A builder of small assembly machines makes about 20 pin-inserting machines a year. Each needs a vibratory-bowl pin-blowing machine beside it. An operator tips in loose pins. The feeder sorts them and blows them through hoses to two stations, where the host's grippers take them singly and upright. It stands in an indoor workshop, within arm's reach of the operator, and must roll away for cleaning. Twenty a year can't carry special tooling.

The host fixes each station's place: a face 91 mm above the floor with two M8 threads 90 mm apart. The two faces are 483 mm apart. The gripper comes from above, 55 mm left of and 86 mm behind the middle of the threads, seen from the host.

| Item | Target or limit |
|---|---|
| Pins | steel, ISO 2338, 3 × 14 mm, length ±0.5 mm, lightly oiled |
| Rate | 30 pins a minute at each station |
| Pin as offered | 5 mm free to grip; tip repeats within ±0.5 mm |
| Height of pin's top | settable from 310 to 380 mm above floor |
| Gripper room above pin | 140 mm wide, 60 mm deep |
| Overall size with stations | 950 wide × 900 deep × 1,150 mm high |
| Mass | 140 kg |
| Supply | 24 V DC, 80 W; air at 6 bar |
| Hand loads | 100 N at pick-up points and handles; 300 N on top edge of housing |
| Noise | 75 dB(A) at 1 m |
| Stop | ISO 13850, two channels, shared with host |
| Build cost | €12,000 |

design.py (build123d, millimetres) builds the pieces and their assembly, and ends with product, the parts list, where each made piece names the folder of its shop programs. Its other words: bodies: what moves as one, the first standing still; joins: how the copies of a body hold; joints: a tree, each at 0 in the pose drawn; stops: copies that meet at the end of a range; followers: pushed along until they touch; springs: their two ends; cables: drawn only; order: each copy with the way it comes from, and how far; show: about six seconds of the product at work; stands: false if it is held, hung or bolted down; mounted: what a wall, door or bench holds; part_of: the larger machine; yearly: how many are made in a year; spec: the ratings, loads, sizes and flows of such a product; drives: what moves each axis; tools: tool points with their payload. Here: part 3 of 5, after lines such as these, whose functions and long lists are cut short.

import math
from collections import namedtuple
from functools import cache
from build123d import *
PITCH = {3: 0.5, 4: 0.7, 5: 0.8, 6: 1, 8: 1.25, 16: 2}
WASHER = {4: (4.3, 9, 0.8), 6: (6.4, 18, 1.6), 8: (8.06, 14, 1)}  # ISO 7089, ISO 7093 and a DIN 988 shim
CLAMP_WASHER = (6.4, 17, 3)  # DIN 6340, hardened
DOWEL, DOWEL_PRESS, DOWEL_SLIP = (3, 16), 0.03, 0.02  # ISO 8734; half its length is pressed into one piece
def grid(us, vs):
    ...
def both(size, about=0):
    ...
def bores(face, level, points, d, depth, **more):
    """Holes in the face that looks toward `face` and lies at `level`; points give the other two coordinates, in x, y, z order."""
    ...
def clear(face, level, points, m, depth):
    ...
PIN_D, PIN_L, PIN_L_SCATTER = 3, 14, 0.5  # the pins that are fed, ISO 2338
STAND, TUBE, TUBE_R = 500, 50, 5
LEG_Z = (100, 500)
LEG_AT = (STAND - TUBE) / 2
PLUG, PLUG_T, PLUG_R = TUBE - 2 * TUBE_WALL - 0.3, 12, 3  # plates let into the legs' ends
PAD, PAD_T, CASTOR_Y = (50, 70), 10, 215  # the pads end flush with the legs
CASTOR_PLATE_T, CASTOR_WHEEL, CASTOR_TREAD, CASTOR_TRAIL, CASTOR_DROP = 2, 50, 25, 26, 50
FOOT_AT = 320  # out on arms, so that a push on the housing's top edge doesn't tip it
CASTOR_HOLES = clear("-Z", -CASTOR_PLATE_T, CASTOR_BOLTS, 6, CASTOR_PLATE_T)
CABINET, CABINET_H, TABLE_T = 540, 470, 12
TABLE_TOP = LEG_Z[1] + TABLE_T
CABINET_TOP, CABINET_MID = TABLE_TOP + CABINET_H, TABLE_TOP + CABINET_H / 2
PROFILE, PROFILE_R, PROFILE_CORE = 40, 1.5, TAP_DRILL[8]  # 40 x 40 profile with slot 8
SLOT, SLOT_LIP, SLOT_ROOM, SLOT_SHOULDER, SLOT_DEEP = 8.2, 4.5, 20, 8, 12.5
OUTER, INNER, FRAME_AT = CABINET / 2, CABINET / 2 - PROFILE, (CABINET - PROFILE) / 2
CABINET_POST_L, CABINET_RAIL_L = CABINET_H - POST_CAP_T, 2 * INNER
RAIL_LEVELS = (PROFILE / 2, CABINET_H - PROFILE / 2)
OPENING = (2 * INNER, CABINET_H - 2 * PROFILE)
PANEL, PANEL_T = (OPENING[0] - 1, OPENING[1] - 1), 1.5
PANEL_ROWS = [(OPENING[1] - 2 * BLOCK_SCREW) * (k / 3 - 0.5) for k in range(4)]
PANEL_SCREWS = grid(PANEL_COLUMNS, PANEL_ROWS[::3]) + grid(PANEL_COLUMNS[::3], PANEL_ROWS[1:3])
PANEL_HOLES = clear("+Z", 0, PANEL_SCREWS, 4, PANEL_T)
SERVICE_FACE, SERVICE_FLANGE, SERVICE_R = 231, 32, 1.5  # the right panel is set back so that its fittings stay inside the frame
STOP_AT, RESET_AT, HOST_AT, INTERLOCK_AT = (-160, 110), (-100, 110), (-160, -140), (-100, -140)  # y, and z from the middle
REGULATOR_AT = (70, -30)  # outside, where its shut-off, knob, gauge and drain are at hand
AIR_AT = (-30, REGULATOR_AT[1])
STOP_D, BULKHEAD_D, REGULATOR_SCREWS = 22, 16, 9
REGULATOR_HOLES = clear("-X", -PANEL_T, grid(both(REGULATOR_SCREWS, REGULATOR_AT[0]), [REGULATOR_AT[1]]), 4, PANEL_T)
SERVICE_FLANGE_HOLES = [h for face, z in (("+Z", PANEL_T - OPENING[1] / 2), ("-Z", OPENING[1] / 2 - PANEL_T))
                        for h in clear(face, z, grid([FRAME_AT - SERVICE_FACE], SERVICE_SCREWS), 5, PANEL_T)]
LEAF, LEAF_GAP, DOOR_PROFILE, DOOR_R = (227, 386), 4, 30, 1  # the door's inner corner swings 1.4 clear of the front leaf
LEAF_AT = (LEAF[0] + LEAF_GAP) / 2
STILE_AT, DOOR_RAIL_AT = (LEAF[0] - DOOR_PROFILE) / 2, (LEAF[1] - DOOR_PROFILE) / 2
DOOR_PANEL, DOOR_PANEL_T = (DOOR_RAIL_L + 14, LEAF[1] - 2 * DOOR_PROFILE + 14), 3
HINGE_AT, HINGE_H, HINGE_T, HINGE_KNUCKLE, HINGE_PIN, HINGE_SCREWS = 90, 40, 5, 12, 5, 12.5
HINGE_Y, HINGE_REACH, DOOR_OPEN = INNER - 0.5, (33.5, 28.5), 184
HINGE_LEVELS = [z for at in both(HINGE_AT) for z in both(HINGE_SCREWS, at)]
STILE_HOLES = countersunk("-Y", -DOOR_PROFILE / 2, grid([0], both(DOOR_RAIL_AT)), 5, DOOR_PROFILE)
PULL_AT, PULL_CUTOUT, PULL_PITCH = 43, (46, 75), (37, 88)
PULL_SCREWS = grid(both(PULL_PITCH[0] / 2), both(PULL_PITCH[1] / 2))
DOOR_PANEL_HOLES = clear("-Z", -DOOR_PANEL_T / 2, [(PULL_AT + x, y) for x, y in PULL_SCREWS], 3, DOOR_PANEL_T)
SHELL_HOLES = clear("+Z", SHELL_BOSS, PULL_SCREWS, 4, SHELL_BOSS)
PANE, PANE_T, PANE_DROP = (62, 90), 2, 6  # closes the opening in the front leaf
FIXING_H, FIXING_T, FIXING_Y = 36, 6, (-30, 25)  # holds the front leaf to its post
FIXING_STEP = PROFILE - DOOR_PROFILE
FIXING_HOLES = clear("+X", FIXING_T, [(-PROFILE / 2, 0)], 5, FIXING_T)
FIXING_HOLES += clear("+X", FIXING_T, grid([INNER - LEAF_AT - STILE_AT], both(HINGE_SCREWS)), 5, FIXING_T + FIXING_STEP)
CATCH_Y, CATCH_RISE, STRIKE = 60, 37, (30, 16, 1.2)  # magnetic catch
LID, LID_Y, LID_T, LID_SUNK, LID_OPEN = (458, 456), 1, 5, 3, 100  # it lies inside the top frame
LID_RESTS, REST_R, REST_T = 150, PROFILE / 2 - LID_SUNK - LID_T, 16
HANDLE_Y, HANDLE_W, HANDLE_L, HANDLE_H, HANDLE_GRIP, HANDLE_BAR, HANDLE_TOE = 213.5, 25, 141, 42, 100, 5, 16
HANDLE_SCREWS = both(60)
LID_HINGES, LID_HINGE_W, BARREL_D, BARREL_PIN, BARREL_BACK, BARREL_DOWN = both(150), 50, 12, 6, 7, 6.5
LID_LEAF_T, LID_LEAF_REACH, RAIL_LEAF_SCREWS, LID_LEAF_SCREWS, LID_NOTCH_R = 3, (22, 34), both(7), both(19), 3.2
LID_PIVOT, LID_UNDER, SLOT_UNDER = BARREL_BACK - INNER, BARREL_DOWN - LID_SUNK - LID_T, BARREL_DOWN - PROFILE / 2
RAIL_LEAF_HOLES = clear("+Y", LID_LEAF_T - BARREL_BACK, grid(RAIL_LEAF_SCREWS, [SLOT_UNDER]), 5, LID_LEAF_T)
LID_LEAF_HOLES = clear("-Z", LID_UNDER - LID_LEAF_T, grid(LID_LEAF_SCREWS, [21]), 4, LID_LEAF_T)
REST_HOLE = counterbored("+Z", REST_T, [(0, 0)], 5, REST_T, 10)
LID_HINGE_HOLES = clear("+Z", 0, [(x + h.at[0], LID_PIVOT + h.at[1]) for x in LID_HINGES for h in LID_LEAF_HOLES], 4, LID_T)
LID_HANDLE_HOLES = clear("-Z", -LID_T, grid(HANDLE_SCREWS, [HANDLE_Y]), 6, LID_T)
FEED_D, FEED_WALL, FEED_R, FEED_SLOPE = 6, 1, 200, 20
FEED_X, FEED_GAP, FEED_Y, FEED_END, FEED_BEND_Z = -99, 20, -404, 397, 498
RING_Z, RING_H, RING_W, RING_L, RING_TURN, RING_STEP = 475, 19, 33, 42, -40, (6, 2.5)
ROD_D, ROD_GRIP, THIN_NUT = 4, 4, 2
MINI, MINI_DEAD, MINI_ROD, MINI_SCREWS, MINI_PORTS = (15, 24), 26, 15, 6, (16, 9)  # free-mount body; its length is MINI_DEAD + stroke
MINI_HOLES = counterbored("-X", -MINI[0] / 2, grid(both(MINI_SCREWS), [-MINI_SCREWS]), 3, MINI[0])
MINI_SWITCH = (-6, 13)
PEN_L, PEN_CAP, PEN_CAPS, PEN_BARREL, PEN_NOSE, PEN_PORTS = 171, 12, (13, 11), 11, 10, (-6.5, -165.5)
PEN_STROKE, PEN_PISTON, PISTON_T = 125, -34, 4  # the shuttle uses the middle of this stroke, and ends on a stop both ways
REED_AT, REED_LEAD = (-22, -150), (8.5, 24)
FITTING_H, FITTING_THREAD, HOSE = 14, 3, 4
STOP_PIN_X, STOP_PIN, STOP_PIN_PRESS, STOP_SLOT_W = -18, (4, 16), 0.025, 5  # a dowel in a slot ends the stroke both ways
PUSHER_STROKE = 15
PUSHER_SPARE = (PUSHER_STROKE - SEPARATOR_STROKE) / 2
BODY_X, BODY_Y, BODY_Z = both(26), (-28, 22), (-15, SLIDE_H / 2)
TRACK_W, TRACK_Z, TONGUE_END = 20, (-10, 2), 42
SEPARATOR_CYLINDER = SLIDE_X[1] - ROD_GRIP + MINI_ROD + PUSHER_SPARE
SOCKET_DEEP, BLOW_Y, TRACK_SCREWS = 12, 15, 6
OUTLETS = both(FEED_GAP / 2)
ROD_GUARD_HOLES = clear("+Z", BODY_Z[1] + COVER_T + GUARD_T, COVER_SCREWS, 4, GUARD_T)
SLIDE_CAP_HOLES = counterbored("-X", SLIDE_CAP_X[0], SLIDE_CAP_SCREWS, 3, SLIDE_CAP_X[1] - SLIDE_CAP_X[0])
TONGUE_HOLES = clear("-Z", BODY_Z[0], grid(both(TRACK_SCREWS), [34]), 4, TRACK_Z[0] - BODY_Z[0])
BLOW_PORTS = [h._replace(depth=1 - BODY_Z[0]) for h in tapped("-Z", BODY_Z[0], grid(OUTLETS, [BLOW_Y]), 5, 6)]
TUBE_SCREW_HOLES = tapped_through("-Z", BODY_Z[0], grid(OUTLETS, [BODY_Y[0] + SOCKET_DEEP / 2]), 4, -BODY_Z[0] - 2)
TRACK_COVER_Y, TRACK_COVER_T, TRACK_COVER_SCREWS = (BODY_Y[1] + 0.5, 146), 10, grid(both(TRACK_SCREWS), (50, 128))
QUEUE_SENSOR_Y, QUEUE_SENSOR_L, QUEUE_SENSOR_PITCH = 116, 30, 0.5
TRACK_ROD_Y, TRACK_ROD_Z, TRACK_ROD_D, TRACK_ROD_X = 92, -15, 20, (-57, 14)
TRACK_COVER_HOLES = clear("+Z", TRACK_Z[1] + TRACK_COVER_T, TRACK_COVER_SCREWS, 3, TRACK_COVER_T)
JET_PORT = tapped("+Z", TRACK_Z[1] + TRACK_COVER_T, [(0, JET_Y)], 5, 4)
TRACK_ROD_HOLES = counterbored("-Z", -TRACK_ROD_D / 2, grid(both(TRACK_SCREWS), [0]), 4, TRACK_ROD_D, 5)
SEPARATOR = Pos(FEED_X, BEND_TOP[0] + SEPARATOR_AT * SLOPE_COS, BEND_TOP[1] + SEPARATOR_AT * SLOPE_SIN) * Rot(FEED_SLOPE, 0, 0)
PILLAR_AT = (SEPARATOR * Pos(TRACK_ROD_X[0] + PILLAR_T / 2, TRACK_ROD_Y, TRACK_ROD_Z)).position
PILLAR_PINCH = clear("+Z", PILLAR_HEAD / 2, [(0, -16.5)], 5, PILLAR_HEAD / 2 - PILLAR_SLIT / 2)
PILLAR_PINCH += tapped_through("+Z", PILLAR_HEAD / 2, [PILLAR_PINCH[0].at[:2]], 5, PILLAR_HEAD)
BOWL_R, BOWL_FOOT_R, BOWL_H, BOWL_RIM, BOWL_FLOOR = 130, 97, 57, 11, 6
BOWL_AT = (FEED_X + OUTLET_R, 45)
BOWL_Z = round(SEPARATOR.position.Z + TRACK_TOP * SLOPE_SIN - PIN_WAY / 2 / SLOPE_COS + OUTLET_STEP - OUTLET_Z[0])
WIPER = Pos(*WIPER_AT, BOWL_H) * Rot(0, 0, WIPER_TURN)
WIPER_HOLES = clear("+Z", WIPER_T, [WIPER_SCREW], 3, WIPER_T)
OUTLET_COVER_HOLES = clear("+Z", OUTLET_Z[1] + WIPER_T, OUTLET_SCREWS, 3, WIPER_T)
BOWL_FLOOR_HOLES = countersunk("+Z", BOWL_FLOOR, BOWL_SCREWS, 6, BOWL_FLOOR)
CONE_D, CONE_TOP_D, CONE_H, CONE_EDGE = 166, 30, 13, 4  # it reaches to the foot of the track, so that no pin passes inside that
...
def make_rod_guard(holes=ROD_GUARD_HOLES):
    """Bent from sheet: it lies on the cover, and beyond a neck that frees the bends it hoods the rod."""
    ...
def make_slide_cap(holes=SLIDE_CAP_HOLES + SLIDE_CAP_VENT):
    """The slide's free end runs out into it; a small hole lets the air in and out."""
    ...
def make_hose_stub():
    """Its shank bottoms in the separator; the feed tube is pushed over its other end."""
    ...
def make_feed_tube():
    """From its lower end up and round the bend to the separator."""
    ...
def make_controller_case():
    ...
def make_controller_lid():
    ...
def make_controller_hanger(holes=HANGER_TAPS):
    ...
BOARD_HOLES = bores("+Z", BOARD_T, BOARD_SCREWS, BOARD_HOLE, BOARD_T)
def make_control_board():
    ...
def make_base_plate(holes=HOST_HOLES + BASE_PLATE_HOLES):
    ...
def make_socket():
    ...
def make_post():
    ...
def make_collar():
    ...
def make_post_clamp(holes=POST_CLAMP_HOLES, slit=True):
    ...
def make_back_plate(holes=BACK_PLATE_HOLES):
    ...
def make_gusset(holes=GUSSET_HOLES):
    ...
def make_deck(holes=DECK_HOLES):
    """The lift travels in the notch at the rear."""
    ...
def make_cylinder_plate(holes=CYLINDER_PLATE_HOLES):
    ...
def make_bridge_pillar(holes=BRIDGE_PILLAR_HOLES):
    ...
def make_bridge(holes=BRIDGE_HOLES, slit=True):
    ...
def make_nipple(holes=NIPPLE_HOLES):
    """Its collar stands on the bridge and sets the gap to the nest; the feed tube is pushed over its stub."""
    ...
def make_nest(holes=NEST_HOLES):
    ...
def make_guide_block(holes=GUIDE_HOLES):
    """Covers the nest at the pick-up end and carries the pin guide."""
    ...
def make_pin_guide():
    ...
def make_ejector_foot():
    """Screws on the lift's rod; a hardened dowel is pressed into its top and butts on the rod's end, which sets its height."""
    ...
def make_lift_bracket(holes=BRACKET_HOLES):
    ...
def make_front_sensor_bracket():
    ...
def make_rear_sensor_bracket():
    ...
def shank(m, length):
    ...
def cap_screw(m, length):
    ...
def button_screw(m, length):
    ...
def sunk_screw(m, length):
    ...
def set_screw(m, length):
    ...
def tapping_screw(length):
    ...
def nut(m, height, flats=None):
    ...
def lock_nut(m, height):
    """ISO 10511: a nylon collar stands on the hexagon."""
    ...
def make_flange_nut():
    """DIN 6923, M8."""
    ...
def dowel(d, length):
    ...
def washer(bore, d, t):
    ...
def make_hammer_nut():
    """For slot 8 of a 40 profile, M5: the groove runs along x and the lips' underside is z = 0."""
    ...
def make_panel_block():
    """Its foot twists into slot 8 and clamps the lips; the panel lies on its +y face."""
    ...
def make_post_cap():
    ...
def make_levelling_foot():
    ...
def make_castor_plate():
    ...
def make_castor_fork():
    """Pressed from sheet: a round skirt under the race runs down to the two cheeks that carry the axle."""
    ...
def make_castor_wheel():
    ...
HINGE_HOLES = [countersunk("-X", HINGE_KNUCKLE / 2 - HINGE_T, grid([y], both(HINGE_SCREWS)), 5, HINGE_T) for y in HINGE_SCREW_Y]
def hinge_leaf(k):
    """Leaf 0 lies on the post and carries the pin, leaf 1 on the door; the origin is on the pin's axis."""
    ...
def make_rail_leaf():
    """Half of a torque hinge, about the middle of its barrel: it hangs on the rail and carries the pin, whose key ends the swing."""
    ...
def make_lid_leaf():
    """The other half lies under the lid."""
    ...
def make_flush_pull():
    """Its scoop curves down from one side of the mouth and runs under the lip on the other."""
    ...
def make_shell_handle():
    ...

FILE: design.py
def make_lid_handle():
    half = [(HANDLE_GRIP / 2, HANDLE_H - HANDLE_BAR), (HANDLE_GRIP / 2, 0), (HANDLE_L / 2, 0), (HANDLE_L / 2, HANDLE_TOE), (HANDLE_GRIP / 2 + 1, HANDLE_H)]
    with BuildPart() as handle:
        extrude(outline(half + [(-x, z) for x, z in half[::-1]], Plane.XZ), HANDLE_W / 2, both=True)
        for side in (-1, 1):
            slab((side * (HANDLE_GRIP / 2 + 1.5), side * HANDLE_L), both(HANDLE_W / 2 - 4), (HANDLE_TOE, HANDLE_H), Mode.SUBTRACT)
        drill(bores("-Z", 0, grid(HANDLE_SCREWS, [0]), 6, HANDLE_TOE - 1))
    return handle.part


CATCH_HOLE = clear("+X", FIXING_T, [(0, 0)], 5, FIXING_T)


def make_door_catch():
    with BuildPart() as catch:
        slab((0, FIXING_T), both(STRIKE[0] / 2), (-10, CATCH_RISE + 7))
        slab((STRIKE[2] - FIXING_STEP, 0), both(STRIKE[0] / 2), both(7, CATCH_RISE))
        drill(CATCH_HOLE)
    return catch.part


def make_door_strike():
    return flat_plate(STRIKE[:2], (-STRIKE[2], 0), 2)


def make_mount_plate():
    with BuildPart() as plate:
        turned([(0, MOUNT_PLATE), (MOUNT_D / 2 - 0.3, MOUNT_PLATE), (MOUNT_D / 2 - 0.3, 0), (4, 0), *shank(8, MOUNT_STUD)])
    return plate.part


def make_mount_rubber():
    with BuildPart() as rubber:
        peg(MOUNT_D, (MOUNT_PLATE, MOUNT_H - MOUNT_PLATE))
    return rubber.part


COIL_Z = both(COIL[2] / 2, 44)
COIL_LEAD = (-COIL[0] / 2 - 8, -21, COIL_Z[0] + 6)


def make_magnet_core():
    """E-shaped laminations on a foot."""
    with BuildPart() as core:
        slab(both(MAGNET[0] / 2), both(MAGNET[1] / 2), (0, MAGNET[2]))
        for side in (-1, 1):
            slab((side * 12.5, side * COIL[0] / 2), both(MAGNET[1]), (COIL_Z[0], MAGNET[2]), Mode.SUBTRACT)
        slab(both(MAGNET_FOOT[0] / 2), both(MAGNET_FOOT[1] / 2), (0, MAGNET_FOOT[2]))
        drill(bores("-Z", 0, MAGNET_SCREWS, 5, MAGNET_FOOT[2]))
    return core.part


def make_armature():
    with BuildPart() as armature:
        slab(both(MAGNET[0] / 2), both(MAGNET[1] / 2), (-ARMATURE_T, 0))
        drill(ARMATURE_HOLES)
    return armature.part


def make_magnet_coil():
    with BuildPart() as coil:
        add(flat_plate((COIL[0] - 0.4, COIL[1]), COIL_Z, 6))
        slab(both(12.5), both(MAGNET[1] / 2), COIL_Z, Mode.SUBTRACT)
        slab((COIL_LEAD[0], -15), both(5, COIL_LEAD[1]), both(5, COIL_LEAD[2]))  # its terminal
    return coil.part


def piston_rod(piston, tip):
    with BuildPart() as rod:
        turned([(0, piston - PISTON_T), (4.97, piston - PISTON_T), (4.97, piston), (ROD_D / 2, piston), (ROD_D / 2, tip - 0.4), (ROD_D / 2 - 0.4, tip), (0, tip)])
    return rod.part


def mini_ports(stroke):
    return (-MINI_PORTS[0], MINI_PORTS[1] - MINI_DEAD - stroke)


def mini_cylinder(stroke):
    """Free-mount cylinder: the rod leaves the face z = 0, the ports look toward +y, a switch lies in the groove on +x."""
    length, (w, d) = MINI_DEAD + stroke, MINI
    with BuildPart() as body:
        slab(both(w / 2), both(d / 2), (-length, 0))
        chamfer(body.edges().filter_by(Axis.Z), 0.8)
        peg(10, (4 - length, stroke + 8 - length), mode=Mode.SUBTRACT)
        peg(ROD_D + 0.06, (4 - length, 0), mode=Mode.SUBTRACT)
        for x, y in grid(both(w / 2), both(MINI_SWITCH[0])):
            slab(both(2, x), both(2, y), (-length, 0), Mode.SUBTRACT)
        drill(bores("+Y", d / 2, grid(both(4.5), [-MINI_SCREWS]), 3.2, 2.5))  # mouths of the spare mounting holes
        drill(MINI_HOLES + bores("+Y", d / 2, grid([0], mini_ports(stroke)), 5, 4) + bores("+Y", d / 2, grid([0], mini_ports(stroke)), 1.5, d / 2 - 1))
    return body.part


def mini_rod(stroke):
    return piston_rod(8 - MINI_DEAD - stroke, MINI_ROD)


def make_groove_switch():
    """Its origin is on the cylinder's axis, at the closed end."""
    with BuildPart() as switch:
        slab((MINI[0] / 2 - 2, MINI[0] / 2), both(2, MINI_SWITCH[0]), (-MINI_SWITCH[1], 12))
    return switch.part


PEN_ROD_TIP = NEST_LUG[0] - JOINT_L + JOINT_SOCKET - CYLINDER_X


def make_pen_cylinder():
    """The shoulder lies on z = 0, the nose is M8 x 1 and the ports look toward +y."""
    with BuildPart() as body:
        for span in ((-PEN_CAPS[0], 0), (-PEN_L, PEN_CAPS[1] - PEN_L)):
            slab(both(PEN_CAP / 2), both(PEN_CAP / 2), span)
        chamfer(body.edges().filter_by(Axis.Z), 1)
        peg(PEN_BARREL, (-PEN_L + 1, -1))
        peg(8, (0, PEN_NOSE))
        peg(10, both((PEN_STROKE + PISTON_T) / 2, PEN_PISTON - (SHUTTLE_STROKE + PISTON_T) / 2), mode=Mode.SUBTRACT)
        peg(ROD_D + 0.06, (PEN_PORTS[1] - 1, PEN_NOSE), mode=Mode.SUBTRACT)
        drill(bores("+Y", PEN_CAP / 2, grid([0], PEN_PORTS), 5, 3.6) + bores("+Y", PEN_CAP / 2, grid([0], PEN_PORTS), 1.5, PEN_CAP / 2))
    return body.part


def make_reed_switch():
    """Its clip snaps on the barrel; it stands toward -x and its lead leaves toward +z."""
    with BuildPart() as switch:
        peg(PEN_BARREL + 1.6, both(4))
        slab((-17, -4), both(5), both(6))
        slab(both(3, -REED_LEAD[0]), both(3), (6, 18))
        peg(3.5, (18, REED_LEAD[1]), (-REED_LEAD[0], 0))
        peg(PEN_BARREL, both(30), mode=Mode.SUBTRACT)
        slab((0, PEN_BARREL), both(PEN_BARREL / 2 - 0.4), both(30), Mode.SUBTRACT)
    return switch.part


def make_floating_joint():
    """The stud points to -z."""
    with BuildPart() as joint:
        hexagon(8, (0, 7))
        turned([(0, 7), (JOINT_D / 2 - 1, 7), (JOINT_D / 2, 8), (JOINT_D / 2, 16), (JOINT_D / 2 - 1, 17), (0, 17)])
        hexagon(7, (17, JOINT_L))
        peg(ROD_D, (-JOINT_STUD, 0))
        peg(ROD_D, (JOINT_L - JOINT_SOCKET - 1, JOINT_L), mode=Mode.SUBTRACT)
    return joint.part


def make_damper():
    """Its stop face lies on z = 0, and a key turns it from the other end."""
    with BuildPart() as body:
        peg(DAMPER_D, (-DAMPER_L, 0))
        peg(PLUNGER_D + PLUNGER_PLAY, (-PLUNGER_L, 0), mode=Mode.SUBTRACT)
        hexagon(DAMPER_D / 2, (-DAMPER_L, DAMPER_D / 2 - DAMPER_L), Mode.SUBTRACT)
    return body.part


def make_damper_plunger():
    with BuildPart() as plunger:
        peg(PLUNGER_D, (-PLUNGER_L, 0))
    return plunger.part


def make_air_fitting():
    with BuildPart() as fitting:
        hexagon(8, (0, 4))
        turned([(1.2, -FITTING_THREAD), (2.5, -FITTING_THREAD), (2.5, 0.5), (3.9, 0.5), (3.9, FITTING_H - 2), (3, FITTING_H - 2), (3, FITTING_H - 1),
                (3.9, FITTING_H - 1), (3.9, FITTING_H), (1.2, FITTING_H)])
        peg(2.4, (-FITTING_THREAD, FITTING_H), mode=Mode.SUBTRACT)
        peg(HOSE + 0.1, (4, FITTING_H), mode=Mode.SUBTRACT)
    return fitting.part


def rail_bar(span, play=0):
    w, waist = RAIL_W / 2 + play, RAIL_W / 2 - 0.8 + play
    half = [(w, 0), (w, 3), (waist, 3.8), (waist, 4.4), (w, 5.2), (w, RAIL_H + play)]
    section = [(RAIL_Y + y, RAIL_Z + z) for y, z in half + [(-y, z) for y, z in half[::-1]]]
    with BuildPart() as bar:
        extrude(outline(section, Plane.YZ.offset(span[0])), span[1] - span[0], dir=(1, 0, 0))
    return bar.part


def make_guide_rail():
    with BuildPart() as rail:
        add(rail_bar(RAIL_X))
        drill(RAIL_HOLES)
    return rail.part


def make_carriage():
    with BuildPart() as carriage:
        slab(both(CARRIAGE[0] / 2, CARRIAGE_X), both(CARRIAGE[1] / 2, RAIL_Y), (CARRIAGE_TOP - CARRIAGE[2], CARRIAGE_TOP))
        add(rail_bar(RAIL_X, 0.04), mode=Mode.SUBTRACT)
        drill(bores("+Z", CARRIAGE_TOP, CARRIAGE_SCREWS, 3, 3.2))
    return carriage.part


def make_nest_bush():
    bore, r = BUSH[0] / 2, BUSH[1] / 2 - 0.005
    with BuildPart() as bush:
        turned([(bore + 0.8, 0), (BUSH_HEAD[0] / 2, 0), (BUSH_HEAD[0] / 2, -BUSH_HEAD[1]), (r, -BUSH_HEAD[1]), (r, 0.4 - BUSH[2]), (r - 0.4, -BUSH[2]),
                (bore, -BUSH[2]), (bore, -0.8)])
    return bush.part


def fibre_head(k):
    """Bears on z = 0; thread and sleeve point to -z, the lead leaves along +x."""
    neck = FIBRE_NECKS[k]
    with BuildPart() as head:
        slab(both(FIBRE_HEAD / 2), both(FIBRE_HEAD / 2), (neck, neck + FIBRE_HEAD))
        if neck:
            hexagon(6, (0, neck))
        peg(4, (-7, 0))
        peg(1.5, (-FIBRE_SLEEVES[k], 0))
        peg(2, (0, FIBRE_LEAD), (0, neck + FIBRE_HEAD / 2), "X")
    return head.part


RING_PLUG = (RING_L + 8, 0, RING_H / 2 - 0.5)


def make_ring_sensor():
    with BuildPart() as sensor:
        with BuildSketch():
            Circle(RING_W / 2)
            Rectangle(RING_L, RING_W, align=(Align.MIN, Align.CENTER))
            Circle(FEED_D / 2, mode=Mode.SUBTRACT)
        extrude(amount=RING_H)
        slab((RING_L - RING_STEP[0], RING_L), both(RING_W), (RING_H - RING_STEP[1], RING_H), Mode.SUBTRACT)
        peg(14, (RING_L, RING_L + 2), RING_PLUG[1:], "X")  # the plug's collar
        peg(12, (RING_L, RING_PLUG[0]), RING_PLUG[1:], "X")
        drill(bores("-Y", -RING_W / 2, grid((18, 27), [RING_H - 4]), 3, 1))
    return sensor.part


def make_queue_sensor():
    with BuildPart() as sensor:
        peg(5, (0, QUEUE_SENSOR_L))
    return sensor.part


VALVE_STATIONS = [(k - (VALVE_COUNT - 1) / 2) * VALVE_PITCH for k in range(VALVE_COUNT)]
VALVE_OUTLETS = grid(VALVE_STATIONS[:-1], VALVE_ROWS) + [(VALVE_STATIONS[-1], VALVE_ROWS[1])]
VALVE_SUPPLY, VALVE_PLUG = (VALVES[0] / 2 + 14, VALVES[1] / 2, 18), (-VALVES[0] / 2 - 6, VALVES[1] / 2, 44)


def make_valve_terminal():
    """Stations from the left: separator, two blow valves, shuttle and lift of each fixture, soft-start and dump valve with the jet's take-off."""
    w, d, h = VALVES
    with BuildPart() as valves:
        slab(both(w / 2), (0, d), (0, h))
        slab(both(w / 2 + 12), (0, d), (0, FOOT_T))
        for x in VALVE_STATIONS:
            slab(both(7.5, x), (0, d - 24), (h, h + 22))
            slab(both(7, x), (d - 24, d), (h, h + 28))
        for x, z in VALVE_OUTLETS:
            peg(9, (-PORT_L, 0), (x, z), "Y")
            peg(7, (h + 22, h + 30), (x, z))  # that outlet's flow control
        peg(15, (w / 2, VALVE_SUPPLY[0]), VALVE_SUPPLY[1:], "X")
        slab((-w / 2 - 12, -w / 2), both(17, VALVE_PLUG[1]), (0, VALVE_PLUG[2]))  # D-sub plug
        drill(VALVE_HOLES + bores("-Y", -PORT_L, VALVE_OUTLETS, HOSE + 0.1, 12))
    return valves.part


SENSOR_PORTS = [(k - 3.5) * SENSOR_PITCH for k in range(8)]


def make_sensor_box():
    """Eight M8 plugs in front, and four and the trunk cable's on top."""
    w, d, h = SENSOR_BOX
    with BuildPart() as box:
        slab(both(w / 2), (0, d), (0, h))
        for x in SENSOR_PORTS:
            peg(9, (-PORT_L, 0), (x, h / 2), "Y")
        for x in SENSOR_PORTS[1:6]:
            peg(9, (h, h + PORT_L), (x, d / 2))
        drill(SENSOR_BOX_HOLES)
    return box.part


def make_fibre_amplifier():
    w, d, h = AMPLIFIER
    with BuildPart() as amplifier:
        slab(both(w / 2), (0, d), (0, h))
        slab((0, w / 2 + 8), (0, d), (0, FOOT_T))
        drill(AMPLIFIER_HOLES + bores("-Y", 0, grid([0], AMPLIFIER_PORTS), 2.2, 8))
    return amplifier.part


def make_slot_trim():
    with BuildPart() as trim:
        extrude(cable_slot(-0.05), -TABLE_T)
        extrude(cable_slot(3), TRIM_T)
        extrude(cable_slot(-TRIM_T), TABLE_T, both=True, mode=Mode.SUBTRACT)
    return trim.part


def make_safety_relay():
    with BuildPart() as relay:
        slab(both(RELAY[0] / 2), both(RELAY[1] / 2), (0, RELAY[2]))
        slab(both(6), both(RELAY_SCREWS[1][1] + 5), (0, FOOT_T))
        drill(RELAY_HOLES)
    return relay.part


REGULATOR_BODY, REGULATOR_AXIS, REGULATOR_PORTS = 30, 19, (-27, 57)


def make_filter_regulator():
    """On the service panel's face, about its ports: the air comes in at +y, through the shut-off."""
    at, half = (REGULATOR_AXIS, 0), REGULATOR_BODY / 2
    with BuildPart() as unit:
        slab(both(half, REGULATOR_AXIS), (-half, 3 * half), both(half))
        slab((0, REGULATOR_AXIS), both(half), both(8))
        peg(28, (-70, -half), at)  # bowl
        peg(8, (-80, -70), at)  # drain
        peg(24, (half, 55), at)  # knob
        peg(20, (half, 35), (REGULATOR_AXIS, 2 * half))  # shut-off
        slab((REGULATOR_AXIS, REGULATOR_AXIS + half + 4), both(13), both(13))  # gauge
        peg(15, REGULATOR_PORTS, at, "Y")
        peg(8.1, (REGULATOR_PORTS[1] - 12, REGULATOR_PORTS[1]), at, "Y", Mode.SUBTRACT)
        drill(bores("-X", 0, grid(both(REGULATOR_SCREWS), [0]), 4, 8))
    return unit.part


def bulkhead(d, rise, deep, bore):
    """A socket with a flange on z = 0 and its thread through the panel."""
    with BuildPart() as socket:
        hexagon(d + 3, (0, 4))
        peg(d, (-deep, rise))
        peg(bore, (4, rise), mode=Mode.SUBTRACT)
    return socket.part


STOP_DEEP, BULKHEAD_DEEP, ELBOW_REACH = 47, 16, 22


def make_air_inlet():
    """An elbow that takes the air from the regulator through the panel."""
    with BuildPart() as elbow:
        hexagon(BULKHEAD_D + 3, (0, 4))
        peg(BULKHEAD_D, (-BULKHEAD_DEEP, REGULATOR_AXIS + 9))
        peg(15, (0, ELBOW_REACH), (0, REGULATOR_AXIS), "Y")
    return elbow.part


def make_reset_button():
    with BuildPart() as button:
        turned([(0, -BULKHEAD_DEEP), (BULKHEAD_D / 2, -BULKHEAD_DEEP), (BULKHEAD_D / 2, 0), (10, 0), (10, 6, 1), (7, 6), (7, 5), (0, 5)])
    return button.part


def make_stop_body():
    with BuildPart() as body:
        turned([(0, -13), (STOP_D / 2, -13), (STOP_D / 2, 0), (14.75, 0), (14.75, 11, 1.2), (9.1, 11), (9.1, 4), (0, 4)])
    return body.part


def make_stop_head():
    with BuildPart() as head:
        turned([(0, 9), (9.05, 9), (9.05, 20), (15, 20, 1.5), (15, 39, 9), (0, 39)])
    return head.part


def make_stop_contacts():
    with BuildPart() as contacts:
        slab(both(14.75), both(14.75), (-19, -13))
        for x in both(5):
            slab(both(4.85, x), both(19), (-STOP_DEEP, -19))
    return contacts.part


def make_potentiometer():
    """Bears under the case's top, z = 0."""
    with BuildPart() as pot:
        peg(16, (-9, 0))
        peg(7, (0, 5))
        peg(6, (5, KNOB_H))
    return pot.part


def make_knob():
    with BuildPart() as knob:
        turned([(6.5, 0.3), (KNOB_D / 2, 0.3), (KNOB_D / 2, KNOB_H, 0.8), (0, KNOB_H), (0, KNOB_H - CASE_WALL), (2.98, KNOB_H - CASE_WALL), (2.98, 3.2), (6.5, 3.2)])
    return knob.part


def make_keypad():
    return flat_plate(KEYPAD, (0, KEYPAD_T), 4)


def make_cable_entry():
    """Each cable is gripped in a hole of its own."""
    rim, lip = ENTRY_LIP
    with BuildPart() as entry:
        peg(ENTRY_D + 1.4, (-lip, 0), axis="X")  # snaps behind the hanger
        peg(ENTRY_D, (0, HANGER_T), axis="X")
        peg(rim, (HANGER_T, HANGER_T + lip), axis="X")
        drill(bores("-X", -lip, ENTRY_WAYS, TRUNK_D + 0.1, HANGER_T + 2 * lip))
    return entry.part


def make_loom_clamp():
    w, d, h = LOOM_CLAMP
    with BuildPart() as clamp:
        slab(both(w / 2), (0, d), both(h / 2))
        slab(both(LOOM_WINDOW[0] / 2), both(LOOM_WINDOW[1] / 2, d / 2), both(h), Mode.SUBTRACT)
    return clamp.part


# ================================================================ places
def frame(origin, z_dir, x_dir=None):
    return Location(Plane(origin=origin, x_dir=x_dir, z_dir=z_dir))


def in_slot(point, normal, along):
    """A hammer nut under the lips of the slot at that point of a profile's face."""
    return frame(point, normal, along) * Pos(0, 0, -SLOT_LIP)


def panel_block_at(u, v):
    if abs(v) == PANEL_ROWS[-1]:
        way = math.copysign(1, v)
        return frame((u, way * OPENING[1] / 2, -PROFILE / 2), (0, -way, 0), (way, 0, 0))
    way = math.copysign(1, u)
    return frame((way * INNER, v, -PROFILE / 2), (-way, 0, 0), (0, -way, 0))


def stile_at(side):
    return frame((side * STILE_AT, 0, 0), (0, 1, 0), (0, 0, -side))


SIDES, FLIP, TO_X, TO_LEFT = (-1, 1), Rot(180, 0, 0), Rot(0, 90, 0), Rot(0, -90, 0)
TURNS = [Rot(0, 0, a) for a in (0, 90, 180, 270)]
CASTORS = [Pos(x, side * CASTOR_Y, LEG_Z[0] - PAD_T) * Rot(0, 0, 90 - 90 * side) for x in both(LEG_AT) for side in SIDES]
TABLE = Pos(0, 0, TABLE_TOP)
CABINET_RAILS = [TABLE * turn * Pos(0, -FRAME_AT, z) for z in RAIL_LEVELS for turn in TURNS]  # front, right, rear, left; lower, then upper
PANELS = [turn * frame((0, -OUTER, CABINET_MID), (0, -1, 0), (1, 0, 0)) for turn in TURNS[::2]]
SERVICE = Pos(SERVICE_FACE, 0, CABINET_MID)
STOP, RESET, HOST, INTERLOCK, AIR = (SERVICE * Pos(0, *at) * TO_X for at in (STOP_AT, RESET_AT, HOST_AT, INTERLOCK_AT, AIR_AT))
REGULATOR = SERVICE * Pos(0, *REGULATOR_AT)
DOOR, FRONT_LEAF = (frame((DOOR_PROFILE / 2 - OUTER, y, CABINET_MID), (-1, 0, 0), (0, -1, 0)) for y in (LEAF_AT, -LEAF_AT))
PULL, SHELL = DOOR * Pos(PULL_AT, 0, DOOR_PANEL_T / 2), FRONT_LEAF * Pos(-PULL_AT, PULL_PITCH[1], DOOR_PANEL_T / 2)
HINGES = [Pos(-OUTER - HINGE_KNUCKLE / 2, HINGE_Y, z) for z in both(HINGE_AT, CABINET_MID)]
FIXINGS = [Pos(-INNER, -INNER, z) for z in both(HINGE_AT, CABINET_MID)]
CATCH = Pos(-INNER, CATCH_Y, TABLE_TOP + RAIL_LEVELS[0])
LID_AT = Pos(0, 0, CABINET_TOP - LID_SUNK)
BARRELS = [Pos(x, LID_PIVOT, CABINET_TOP - BARREL_DOWN) for x in LID_HINGES]
RESTS = [frame((x, INNER, TABLE_TOP + RAIL_LEVELS[1]), (0, -1, 0), (1, 0, 0)) for x in both(LID_RESTS)]

DRIVE_BASE, BOWL, MAGNET_AT = (Pos(*BOWL_AT, z) for z in (BASE_Z, BOWL_Z, MAGNET_Z))
PACKS = [Pos(*BOWL_AT, PACK_Z) * Rot(0, 0, a) * Pos(PACK_R, 0) for a in PACK_ANGLES]
SPRING_BLOCKS = [pack * end * Pos(0, 0, BASE_Z - PACK_Z) for end in (Pos(), FLIP) for pack in PACKS]  # three on the base, three under the carrier
SPRING_FACES = [pack * Rot(LEAF_LEAN - 90, 0, 0) for pack in PACKS]
SPRING_ENDS = [face * end * Pos(0, SPRING_SPAN / 2) for end in (Pos(), FLIP) for face in SPRING_FACES]
PILLAR = Pos(*PILLAR_AT)
SEPARATOR_DRIVE = SEPARATOR * frame((SEPARATOR_CYLINDER, 0, 0), (-1, 0, 0), (0, 0, -1))
QUEUE_SENSOR = SEPARATOR * Pos(0, QUEUE_SENSOR_Y, TRACK_Z[1])  # its face is flush with the cover's underside
RING = Pos(FEED_X + FEED_GAP / 2, FEED_Y, RING_Z) * Rot(0, 0, RING_TURN)
VALVES_AT, SENSORS_AT = (Pos(x, ROW_Y, TABLE_TOP) for x in (VALVES_X, SENSOR_BOX_X))
SAFETY_RELAY = TABLE * Pos(*RELAY_AT)
AMPLIFIERS = [Pos(x, ROW_Y, TABLE_TOP) for x in AMPLIFIER_XS]
CONTROLLER = Pos(*CONTROLLER_AT)
BOARD_PLACE = CONTROLLER * frame((BOARD_AT[0], BOARD_Y, BOARD_AT[1]), (0, 1, 0), (0, 0, 1))
KNOB = CONTROLLER * Pos(*KNOB_AT, CASE[2] / 2)

POSTS = [Pos(x, POST_Y, POST_Z) for x in POST_XS]
HEADS = [Pos(x, POST_Y, HEAD_Z) for x in POST_XS]
COLLARS = [Pos(x, POST_Y, COLLAR_Z + COLLAR_H / 2) * Rot(0, 0, COLLAR_TURN) * FLIP for x in POST_XS]
PENS = [head * Pos(CYLINDER_X, ROD_Y, ROD_Z) * TO_X for head in HEADS]
LIFTS = [head * Pos(PIN_X, PIN_Y, LIFT_Z) for head in HEADS]
DAMPERS = (Pos(GUIDE_X[0], *PICK_DAMPER_AT) * TO_X, Pos(BRACKET_X[0] + BRACKET_T[0] + DAMPER_SPARE, *HOME_DAMPER_AT) * TO_LEFT)
PLUNGERS_OUT = (DAMPER_STROKE, DAMPER_SPARE)
REEDS = (Pos(0, 0, REED_AT[0]) * Rot(0, 180, 0), Pos(0, 0, REED_AT[1]))
FIBRES = [mouth(FIBRE_HOLES[k][0]._replace(out=(0, 0, 1))) * Rot(0, -FIBRE_TURNS[k], 0) * Rot(90 - 180 * k, 0, 0) for k in (0, 1)]

PIN_REST = EJECTOR_Z[0] + ROD_GRIP + EJECTOR_PIN_L  # the longest pin ends 1 under the nest's top


def mini_fittings(stroke):
    return [frame((0, MINI[1] / 2, z), (0, 1, 0), (0, 0, 1)) for z in mini_ports(stroke)]


PEN_FITTINGS = [frame((0, PEN_CAP / 2, z), (0, 1, 0), (1, 0, 0)) for z in PEN_PORTS]


def copies(part, places, within=(Pos(),)):
    return [outer * place * part for outer in within for place in places]


def screws(part, holes, within=(Pos(),), raised=0):
    return copies(part, [seat * Pos(0, 0, raised) for seat in seats(holes)], within)


def dowels(holes, within):
    return copies(dowel(*DOWEL), [mouth(h) * Pos(0, 0, -DOWEL[1] / 2) for h in holes], within)


if __name__ == "__main__":
    hammer_nut, fitting, groove_switch = make_hammer_nut(), make_air_fitting(), make_groove_switch()
    assembly = Compound(children=[
        *copies(make_leg(), [Pos(LEG_AT, LEG_AT, sum(LEG_Z) / 2)], TURNS),  # Leg
        *copies(make_stand_rail(), [turn * Pos(0, -LEG_AT, z) * TO_X for z in (LEG_Z[0] + TUBE / 2, LEG_Z[1] - TUBE / 2) for turn in TURNS]),  # Stand rail
        *copies(make_foot_plate(), [Pos(LEG_AT, LEG_AT, LEG_Z[0])], TURNS),  # Foot plate
        *copies(make_foot_arm(), [Pos(LEG_AT, LEG_AT, LEG_Z[0])], TURNS),  # Foot arm
        *copies(make_leg_cap(), [Pos(LEG_AT, LEG_AT, LEG_Z[1] - PLUG_T)], TURNS),  # Leg cap
        *copies(make_castor_pad(), CASTORS),  # Castor pad
        *copies(make_castor_plate(), CASTORS),  # Castor plate
        *copies(make_castor_fork(), CASTORS),  # Castor fork
        *copies(make_castor_wheel(), [Pos(0, CASTOR_TRAIL, -CASTOR_DROP)], CASTORS),  # Castor wheel
        *screws(button_screw(6, 10), CASTOR_HOLES, CASTORS),  # Castor screw
        *copies(make_levelling_foot(), [turn * Pos(FOOT_AT, FOOT_AT) * Rot(0, 0, 90 + 90 * k) for k, turn in enumerate(TURNS)]),  # Levelling foot
        *copies(nut(16, 8), [turn * Pos(FOOT_AT, FOOT_AT, LEG_Z[0] - 8) * Rot(0, 0, 90 + 90 * k) for k, turn in enumerate(TURNS)]),  # Foot nut
        TABLE * make_table(),  # Table-1
        *screws(sunk_screw(8, 25), TABLE_SCREW_HOLES, [TABLE]),  # Table screw
        TABLE * make_slot_trim(),  # Slot trim-1

        *copies(make_cabinet_post(), [Pos(FRAME_AT, FRAME_AT, TABLE_TOP)], TURNS),  # Cabinet post
        *screws(sunk_screw(8, 25), TABLE_POST_HOLES, [TABLE]),  # Post screw
        *copies(make_post_cap(), [Pos(FRAME_AT, FRAME_AT, TABLE_TOP + CABINET_POST_L)], TURNS),  # Post cap
        *copies(make_cabinet_rail(), CABINET_RAILS),  # Cabinet rail
        *copies(button_screw(8, 20), [Pos(side * (INNER + SLOT_LIP), 0) * Rot(0, 90 * side, 0) for side in SIDES], CABINET_RAILS),  # Corner screw
        *copies(make_panel_block(), [panel_block_at(*at) for at in PANEL_SCREWS], PANELS),  # Panel block
        PANELS[0] * make_front_panel(),  # Front panel-1
        PANELS[1] * make_rear_panel(),  # Rear panel-1
        *screws(button_screw(4, 10), PANEL_HOLES, PANELS),  # Panel screw
        PANELS[0] * Pos(0, 0, -PANEL_T) * make_front_lining(),  # Front lining-1
        PANELS[1] * Pos(0, 0, -PANEL_T) * make_rear_lining(),  # Rear lining-1
        SERVICE * make_service_panel(),  # Service panel-1
        *screws(button_screw(5, 10), SERVICE_FLANGE_HOLES, [SERVICE]),  # Service screw
        *copies(hammer_nut, [in_slot(Vector(h.at) - Vector(h.out) * PANEL_T, h.out, (0, 1, 0)) for h in SERVICE_FLANGE_HOLES], [SERVICE]),  # Service nut
        STOP * make_stop_body(),  # Stop button body-1
        STOP * make_stop_head(),  # Stop button head-1
        STOP * Pos(0, 0, -PANEL_T - 6) * nut(STOP_D, 6, 27),  # Stop button nut-1
        STOP * make_stop_contacts(),  # Stop button contacts-1
        RESET * make_reset_button(),  # Reset button-1
        HOST * bulkhead(BULKHEAD_D, 14, BULKHEAD_DEEP, 12),  # Host socket-1
        INTERLOCK * bulkhead(BULKHEAD_D, 14, BULKHEAD_DEEP, 12),  # Interlock socket-1
        AIR * make_air_inlet(),  # Air inlet-1
        *copies(nut(BULKHEAD_D, 4, 19), [Pos(0, 0, -PANEL_T - 4)], [HOST, AIR, INTERLOCK, RESET]),  # Bulkhead nut
        REGULATOR * make_filter_regulator(),  # Filter regulator-1
        *screws(button_screw(4, 8), REGULATOR_HOLES, [SERVICE]),  # Regulator screw

        *copies(make_hinge_stile(), [DOOR * stile_at(-1), FRONT_LEAF * stile_at(1)]),  # Hinge stile
        *copies(make_door_stile(), [DOOR * stile_at(1), FRONT_LEAF * stile_at(-1)]),  # Door stile
        *copies(make_door_rail(), [frame((0, side * DOOR_RAIL_AT, 0), (1, 0, 0), (0, 0, side)) for side in SIDES], [DOOR, FRONT_LEAF]),  # Door rail
        *screws(sunk_screw(5, 40), STILE_HOLES, [leaf * stile_at(side) for leaf in (DOOR, FRONT_LEAF) for side in SIDES]),  # Stile screw
        DOOR * make_door_panel(),  # Door panel-1
        FRONT_LEAF * make_leaf_panel(),  # Leaf panel-1
        PULL * make_flush_pull(),  # Flush pull-1
        *screws(button_screw(3, 6), DOOR_PANEL_HOLES, [DOOR]),  # Pull screw
        SHELL * make_shell_handle(),  # Shell handle-1
        *screws(button_screw(4, 25), SHELL_HOLES, [SHELL]),  # Shell screw
        *copies(lock_nut(4, 5), [Pos(*at, -DOOR_PANEL_T) * FLIP for at in PULL_SCREWS], [SHELL]),  # Shell nut
        FRONT_LEAF * Pos(-PULL_AT, -PANE_DROP, -DOOR_PANEL_T / 2) * make_sight_pane(),  # Sight pane-1
        *copies(hinge_leaf(0), HINGES),  # Hinge post leaf
        *copies(hinge_leaf(1), HINGES),  # Hinge door leaf
        *[screw for holes in HINGE_HOLES for screw in screws(sunk_screw(5, 14), holes, HINGES)],  # Hinge screw
        *copies(hammer_nut, [in_slot((-OUTER, FRAME_AT, CABINET_MID + z), (-1, 0, 0), (0, 0, 1)) for z in HINGE_LEVELS]),  # Hinge nut
        *copies(make_leaf_fixing(), FIXINGS),  # Leaf fixing
        *screws(cap_screw(5, 14), FIXING_HOLES[:1], FIXINGS),  # Fixing screw
        *screws(cap_screw(5, 25), FIXING_HOLES[1:], FIXINGS),  # Leaf screw
        *copies(hammer_nut, [in_slot((0, -PROFILE / 2, 0), (1, 0, 0), (0, 0, 1))], FIXINGS),  # Fixing nut
        CATCH * make_door_catch(),  # Door catch-1
        *screws(cap_screw(5, 14), CATCH_HOLE, [CATCH]),  # Catch screw
        CATCH * in_slot((0, 0, 0), (1, 0, 0), (0, 1, 0)) * hammer_nut,  # Catch nut-1
        CATCH * frame((-FIXING_STEP, 0, CATCH_RISE), (-1, 0, 0), (0, 1, 0)) * make_door_strike(),  # Door strike-1

        LID_AT * make_lid(),  # Lid-1
        LID_AT * Pos(0, HANDLE_Y) * make_lid_handle(),  # Lid handle-1
        *screws(washer(*WASHER[6]), LID_HANDLE_HOLES, [LID_AT]),  # Handle washer
        *screws(button_screw(6, 16), LID_HANDLE_HOLES, [LID_AT], WASHER[6][2]),  # Handle screw
        *copies(make_rail_leaf(), BARRELS),  # Hinge rail leaf
        *copies(make_lid_leaf(), BARRELS),  # Hinge lid leaf
        *screws(washer(*WASHER[4]), LID_HINGE_HOLES, [LID_AT]),  # Lid washer
        *screws(button_screw(4, 16), LID_HINGE_HOLES, [LID_AT], WASHER[4][2]),  # Lid screw
        *screws(lock_nut(4, 5), LID_LEAF_HOLES, BARRELS),  # Lid nut
        *screws(button_screw(5, 12), RAIL_LEAF_HOLES, BARRELS),  # Lid hinge screw
        *copies(hammer_nut, [in_slot((x, -BARREL_BACK, SLOT_UNDER), (0, 1, 0), (1, 0, 0)) for x in RAIL_LEAF_SCREWS], BARRELS),  # Lid hinge nut
        *copies(make_lid_rest(), RESTS),  # Lid rest
        *screws(cap_screw(5, 14), REST_HOLE, RESTS),  # Rest screw
        *copies(hammer_nut, [Pos(0, 0, -SLOT_LIP)], RESTS),  # Rest nut

        *copies(make_mount_plate(), [Pos(*at) * end for end in (Pos(), Pos(0, 0, MOUNT_H) * FLIP) for at in MOUNTS], [TABLE * Pos(*BOWL_AT)]),  # Mount plate
        *copies(make_mount_rubber(), [Pos(*at) for at in MOUNTS], [TABLE * Pos(*BOWL_AT)]),  # Mount rubber
        *copies(make_flange_nut(), [Pos(*at, -TABLE_T) * FLIP for at in MOUNTS], [TABLE * Pos(*BOWL_AT)]),  # Mount nut
        DRIVE_BASE * make_drive_base(),  # Drive base-1
        *copies(make_spring_block(), SPRING_BLOCKS),  # Spring block
        *screws(cap_screw(6, 30), SPRING_BLOCK_HOLES, SPRING_BLOCKS),  # Block screw
        *copies(make_leaf_spring(), [Pos(0, 0, -PACK_HALF), Pos(0, 0, SPACER_T / 2)], SPRING_FACES),  # Leaf spring
        *copies(make_spring_spacer(), [Pos(0, 0, -SPACER_T / 2)], SPRING_ENDS),  # Spring spacer
        *copies(make_spring_clamp(), [Pos(0, 0, PACK_HALF)], SPRING_ENDS),  # Spring clamp
        *copies(cap_screw(6, 20), [Pos(x, 0, PACK_HALF + CLAMP_T) for x in SPRING_BOLTS], SPRING_ENDS),  # Spring bolt
        *copies(make_magnet_stilt(), [Pos(*at) for at in STILTS], [DRIVE_BASE]),  # Magnet stilt
        *copies(washer(*WASHER[8]), [Pos(*at, STILT_L) for at in STILTS], [DRIVE_BASE]),  # Gap shim
        *screws(cap_screw(8, 70), STILT_HOLES, [MAGNET_AT]),  # Stilt screw
        MAGNET_AT * make_magnet_plate(),  # Magnet plate-1
        MAGNET_AT * make_magnet_core(),  # Magnet core-1
        MAGNET_AT * make_magnet_coil(),  # Magnet coil-1
        *screws(cap_screw(5, 14), MAGNET_HOLES, [MAGNET_AT]),  # Magnet screw
        BOWL * make_carrier(),  # Carrier-1
        BOWL * Pos(0, 0, -CARRIER_T) * make_armature(),  # Armature-1
        *screws(cap_screw(6, 20), ARMATURE_HOLES, [BOWL * Pos(0, 0, -CARRIER_T)]),  # Armature screw
        DRIVE_BASE * make_drive_shroud(),  # Drive shroud-1
        *screws(button_screw(4, 8), SHROUD_HOLES, [DRIVE_BASE]),  # Shroud screw
        BOWL * make_bowl(),  # Bowl-1
        *screws(sunk_screw(6, 16), BOWL_FLOOR_HOLES, [BOWL]),  # Bowl screw
        BOWL * Pos(0, 0, BOWL_FLOOR) * make_bowl_cone(),  # Bowl cone-1
        BOWL * Pos(0, 0, BOWL_FLOOR + CONE_H) * cap_screw(8, 25),  # Centre screw-1
        BOWL * WIPER * make_wiper(),  # Wiper-1
        BOWL * make_outlet_cover(),  # Outlet cover-1
        *copies(button_screw(3, 6), [WIPER * seat for seat in seats(WIPER_HOLES)] + seats(OUTLET_COVER_HOLES), [BOWL]),  # Rim screw

        PILLAR * make_pillar(),  # Pillar-1
        *screws(washer(*CLAMP_WASHER), TABLE_PILLAR_HOLES, [TABLE]),  # Pillar washer
        *screws(cap_screw(6, 25), TABLE_PILLAR_HOLES, [TABLE], CLAMP_WASHER[2]),  # Pillar screw
        *screws(cap_screw(5, 30), PILLAR_PINCH, [PILLAR]),  # Pillar pinch screw
        SEPARATOR * Pos(0, TRACK_ROD_Y, TRACK_ROD_Z) * make_track_rod(),  # Track rod-1
        *screws(cap_screw(4, 20), TRACK_ROD_HOLES, [SEPARATOR * Pos(0, TRACK_ROD_Y, TRACK_ROD_Z)]),  # Track screw
        SEPARATOR * make_feed_track(),  # Feed track-1
        SEPARATOR * make_track_cover(),  # Track cover-1
        *screws(cap_screw(3, 16), TRACK_COVER_HOLES, [SEPARATOR]),  # Track cover screw
        QUEUE_SENSOR * make_queue_sensor(),  # Queue sensor-1
        SEPARATOR * Pos(0, QUEUE_SENSOR_Y, TRACK_Z[1] + TRACK_COVER_T) * nut(5, 2.5),  # Queue sensor nut-1
        SEPARATOR * make_separator_body(),  # Separator body-1
        *screws(cap_screw(4, 14), TONGUE_HOLES, [SEPARATOR]),  # Tongue screw
        SEPARATOR * Pos(STOP_PIN_X, 0, BODY_Z[0]) * dowel(*STOP_PIN),  # Stop pin-1
        SEPARATOR * make_separator_slide(),  # Separator slide-1
        SEPARATOR * make_separator_cover(),  # Separator cover-1
        SEPARATOR * make_rod_guard(),  # Rod guard-1
        *screws(cap_screw(4, 12), ROD_GUARD_HOLES, [SEPARATOR]),  # Separator screw
        SEPARATOR * make_slide_cap(),  # Slide cap-1
        *screws(cap_screw(3, 16), SLIDE_CAP_HOLES, [SEPARATOR]),  # Slide cap screw
        SEPARATOR_DRIVE * mini_cylinder(PUSHER_STROKE),  # Separator cylinder-1
        SEPARATOR_DRIVE * Pos(0, 0, PUSHER_SPARE) * mini_rod(PUSHER_STROKE),  # Separator rod-1
        SEPARATOR_DRIVE * Pos(0, 0, -MINI_DEAD - PUSHER_STROKE) * groove_switch,  # Separator switch-1
        SEPARATOR_DRIVE * Pos(0, 0, PUSHER_SPARE + MINI_ROD - ROD_GRIP - THIN_NUT) * nut(4, THIN_NUT),  # Separator nut-1
        *screws(cap_screw(3, 16), MINI_HOLES, [SEPARATOR_DRIVE]),  # Separator cylinder screw
        *copies(fitting, mini_fittings(PUSHER_STROKE), [SEPARATOR_DRIVE]),  # Separator fitting
        *copies(fitting, [mouth(h) for h in BLOW_PORTS], [SEPARATOR]),  # Blow fitting
        SEPARATOR * mouth(JET_PORT[0]) * fitting,  # Jet fitting-1
        *copies(make_hose_stub(), [frame((x, BODY_Y[0] + SOCKET_DEEP, 0), (0, -1, 0), (1, 0, 0)) for x in OUTLETS], [SEPARATOR]),  # Hose stub
        *copies(make_feed_tube(), [Pos(x, FEED_Y, FEED_END) for x in both(FEED_GAP / 2, FEED_X)]),  # Feed tube
        *copies(set_screw(4, 12), [mouth(h) for h in TUBE_SCREW_HOLES], [SEPARATOR]),  # Tube screw
        RING * make_ring_sensor(),  # Ring sensor-1

        VALVES_AT * make_valve_terminal(),  # Valve terminal-1
        *screws(cap_screw(4, 12), VALVE_HOLES, [VALVES_AT]),  # Valve screw
        SENSORS_AT * make_sensor_box(),  # Sensor box-1
        *screws(cap_screw(4, 12), SENSOR_BOX_HOLES, [SENSORS_AT]),  # Sensor box screw
        *copies(make_fibre_amplifier(), AMPLIFIERS),  # Fibre amplifier
        *screws(cap_screw(3, 12), AMPLIFIER_HOLES, AMPLIFIERS),  # Amplifier screw
        SAFETY_RELAY * make_safety_relay(),  # Safety relay-1
        *screws(cap_screw(4, 12), RELAY_HOLES, [SAFETY_RELAY]),  # Relay screw
        CONTROLLER * make_controller_hanger(),  # Controller hanger-1
        *screws(cap_screw(6, 16), HANGER_FOOT_HOLES, [CONTROLLER]),  # Hanger screw
        CONTROLLER * make_controller_case(),  # Controller case-1
        *screws(button_screw(4, 6), TAB_HOLES, [CONTROLLER]),  # Case screw
        CONTROLLER * make_controller_lid(),  # Controller lid-1
        *screws(tapping_screw(9.5), CASE_LID_HOLES, [CONTROLLER]),  # Case lid screw
        BOARD_PLACE * make_control_board(),  # Control board-1
        *screws(tapping_screw(9.5), BOARD_HOLES, [BOARD_PLACE]),  # Board screw
        CONTROLLER * frame((-CASE[0], 0, KEYPAD_Z), (-1, 0, 0), (0, 1, 0)) * make_keypad(),  # Keypad-1
        KNOB * Pos(0, 0, -CASE_WALL) * make_potentiometer(),  # Potentiometer-1
        KNOB * nut(7, 2, 10),  # Potentiometer nut-1
        KNOB * make_knob(),  # Knob-1
        CONTROLLER * Pos(0, *ENTRY_AT) * make_cable_entry(),  # Cable entry-1
        *copies(make_loom_clamp(), [Pos(x, TUBE - STAND / 2, LOOM_CLAMP_Z) for x in both(LEG_AT)]),  # Loom clamp

        *copies(make_base_plate(), POSTS),  # Base plate
        *copies(make_socket(), POSTS),  # Socket
        *screws(cap_screw(6, 12), BASE_PLATE_HOLES, POSTS),  # Socket screw
        *screws(cap_screw(5, 16), SOCKET_PINCH, POSTS),  # Socket pinch screw
        *copies(make_post(), POSTS),  # Post
        *copies(make_collar(), COLLARS),  # Collar
        *screws(cap_screw(5, 16), COLLAR_PINCH, COLLARS),  # Collar screw
        *copies(make_post_clamp(), HEADS),  # Post clamp
        *screws(cap_screw(5, 25), CLAMP_PINCH, HEADS),  # Clamp pinch screw
        *screws(cap_screw(6, 16), CLAMP_HOLES, HEADS),  # Clamp screw
        *copies(make_back_plate(), HEADS),  # Back plate
        *copies(make_gusset(), [Pos(x, 0) for x in both(GUSSET_X)], HEADS),  # Gusset
        *screws(cap_screw(3, 12), GUSSET_TOE_HOLE, [head * Pos(x, 0) for head in HEADS for x in both(GUSSET_X)]),  # Gusset screw
        *copies(make_deck(), HEADS),  # Deck
        *screws(cap_screw(4, 16), DECK_TOP_HOLES, HEADS),  # Deck screw
        *copies(make_guide_rail(), HEADS),  # Guide rail
        *screws(cap_screw(3, 12), RAIL_HOLES, HEADS),  # Rail screw
        *copies(make_carriage(), HEADS),  # Carriage
        *copies(make_guide_block(), HEADS),  # Guide block
        *screws(cap_screw(3, 20), DECK_GUIDE_HOLES, HEADS),  # Guide screw
        *dowels(GUIDE_DOWEL_SEATS, HEADS),  # Guide dowel
        *copies(make_pin_guide(), [Pos(PICK_X, PIN_Y, GUIDE_TOP)], HEADS),  # Pin guide
        *copies(make_cylinder_plate(), HEADS),  # Cylinder plate

        *screws(sunk_screw(4, 12), CYLINDER_PLATE_SCREW_HOLES, HEADS),  # Cylinder plate screw
        *copies(make_damper(), DAMPERS, HEADS),  # Damper
        *copies(make_damper_plunger(), [damper * Pos(0, 0, out) for damper, out in zip(DAMPERS, PLUNGERS_OUT)], HEADS),  # Damper plunger
        *copies(nut(DAMPER_D, 3), [Pos(CYLINDER_X, *PICK_DAMPER_AT) * TO_LEFT, Pos(NOTCH_X[1], *HOME_DAMPER_AT) * TO_LEFT], HEADS),  # Stop nut
        *copies(dowel(*HOME_PIN), [Pos(*HOME_PIN_AT)], HEADS),  # Home pin
        *copies(make_pen_cylinder(), PENS),  # Shuttle cylinder
        *copies(piston_rod(PEN_PISTON, PEN_ROD_TIP), PENS),  # Shuttle rod
        *copies(make_reed_switch(), REEDS, PENS),  # Reed switch
        *copies(fitting, PEN_FITTINGS, PENS),  # Shuttle fitting
        *copies(nut(8, 4), [Pos(0, 0, CYLINDER_PLATE_T)], PENS),  # Nose nut
        *copies(nut(4, THIN_NUT), [Pos(0, 0, PEN_ROD_TIP - JOINT_SOCKET - THIN_NUT)], PENS),  # Shuttle nut
        *copies(make_floating_joint(), [Pos(NEST_LUG[0], ROD_Y, ROD_Z) * TO_LEFT], HEADS),  # Floating joint
        *copies(make_nest(), HEADS),  # Nest
        *screws(cap_screw(3, 20), NEST_CARRIAGE_HOLES, HEADS),  # Nest screw
        *copies(make_nest_bush(), [Pos(PIN_X, PIN_Y, NEST_Z[1])], HEADS),  # Nest bush
        *copies(set_screw(3, 6), [frame((PIN_X, NEST_Y[1], BUSH_SCREW_Z), (0, 1, 0))], HEADS),  # Nest bush screw
        *copies(make_lift_bracket(), HEADS),  # Lift bracket
        *screws(button_screw(3, 10), BRACKET_TOP_HOLES, HEADS),  # Bracket screw
        *copies(mini_cylinder(LIFT_STROKE), LIFTS),  # Lift cylinder
        *copies(mini_rod(LIFT_STROKE), LIFTS),  # Lift rod
        *copies(groove_switch, [Pos(0, 0, -MINI_DEAD - LIFT_STROKE)], LIFTS),  # Lift switch
        *screws(cap_screw(3, 16), MINI_HOLES, LIFTS),  # Lift screw
        *copies(fitting, mini_fittings(LIFT_STROKE), LIFTS),  # Lift fitting
        *copies(nut(4, THIN_NUT), [Pos(PIN_X, PIN_Y, EJECTOR_Z[0] - THIN_NUT)], HEADS),  # Lift nut
        *copies(make_ejector_foot(), [Pos(PIN_X, PIN_Y, EJECTOR_Z[0])], HEADS),  # Ejector foot
        *copies(dowel(PIN_D, EJECTOR_PIN_L), [Pos(PIN_X, PIN_Y, PIN_REST - EJECTOR_PIN_L)], HEADS),  # Ejector
        *copies(dowel(PIN_D, PIN_L), [Pos(PIN_X, PIN_Y, PIN_REST)], HEADS),  # Work pin
        *copies(make_bridge_pillar(), HEADS),  # Bridge pillar
        *screws(cap_screw(4, 12), BRIDGE_PILLAR_SCREW_HOLES, HEADS),  # Bridge pillar screw
        *dowels(DECK_DOWEL_SEATS, HEADS),  # Deck dowel
        *dowels(BRIDGE_DOWEL_SEATS, HEADS),  # Bridge dowel
        *copies(make_bridge(), HEADS),  # Bridge
        *screws(cap_screw(3, 16), BRIDGE_SCREW_HOLES, HEADS),  # Bridge screw
        *screws(cap_screw(3, 16), BRIDGE_PINCH, HEADS),  # Bridge pinch screw
        *copies(make_nipple(), [Pos(PIN_X, PIN_Y, NIPPLE_Z[0])], HEADS),  # Nipple
        *copies(make_front_sensor_bracket(), HEADS),  # Front sensor bracket
        *copies(make_rear_sensor_bracket(), HEADS),  # Rear sensor bracket
        *screws(button_screw(3, 10), FRONT_ARM_HOLES + REAR_ARM_HOLES, HEADS),  # Sensor bracket screw
        *copies(fibre_head(0), FIBRES[:1], HEADS),  # Fibre emitter
        *copies(fibre_head(1), FIBRES[1:], HEADS),  # Fibre receiver
        *copies(nut(4, THIN_NUT), [fibre * Pos(0, 0, -ARM_T - THIN_NUT) for fibre in FIBRES], HEADS),  # Fibre nut
    ])


# ================================================================ product
def made(material, finish, *names, **more):
    return {name: {"folder": name.lower().replace(" ", "_"), "material": material, "finish": finish, **more} for name in names}


def standard(size, *names, **more):
    return {name: {"bought": size, **more} for name in names}


def unit(name, title, material, finish, grams, *threads, **more):
    return {name: {"bought": title, "material": material, "finish": finish, "grams": grams, **({"threads": list(threads)} if threads else {}), **more}}


def male(d, start, end, pitch=None):
    return {"male": True, "d": d, "pitch": pitch or PITCH[d], "from": start, "to": end}


def female(d, start, end, pitch=None):
    return {**male(d, start, end, pitch), "male": False}


def axial(z):
    return (0, 0, z)


def mini_threads(stroke):
    return [female(5, (0, MINI[1] / 2, z), (0, MINI[1] / 2 - 4, z)) for z in mini_ports(stroke)]


def named(piece, *numbers):
    return [f"{piece}-{n}" for n in numbers]


def run(piece, count, k=0):
    """The k-th lot of count copies."""
    return named(piece, *range(k * count + 1, (k + 1) * count + 1))


def each(k, *pieces):
    """The copies that belong to fixture or leaf k; (piece, count) where it has several."""
    return [copy for piece in pieces for copy in (run(*piece, k) if isinstance(piece, tuple) else run(piece, 1, k))]
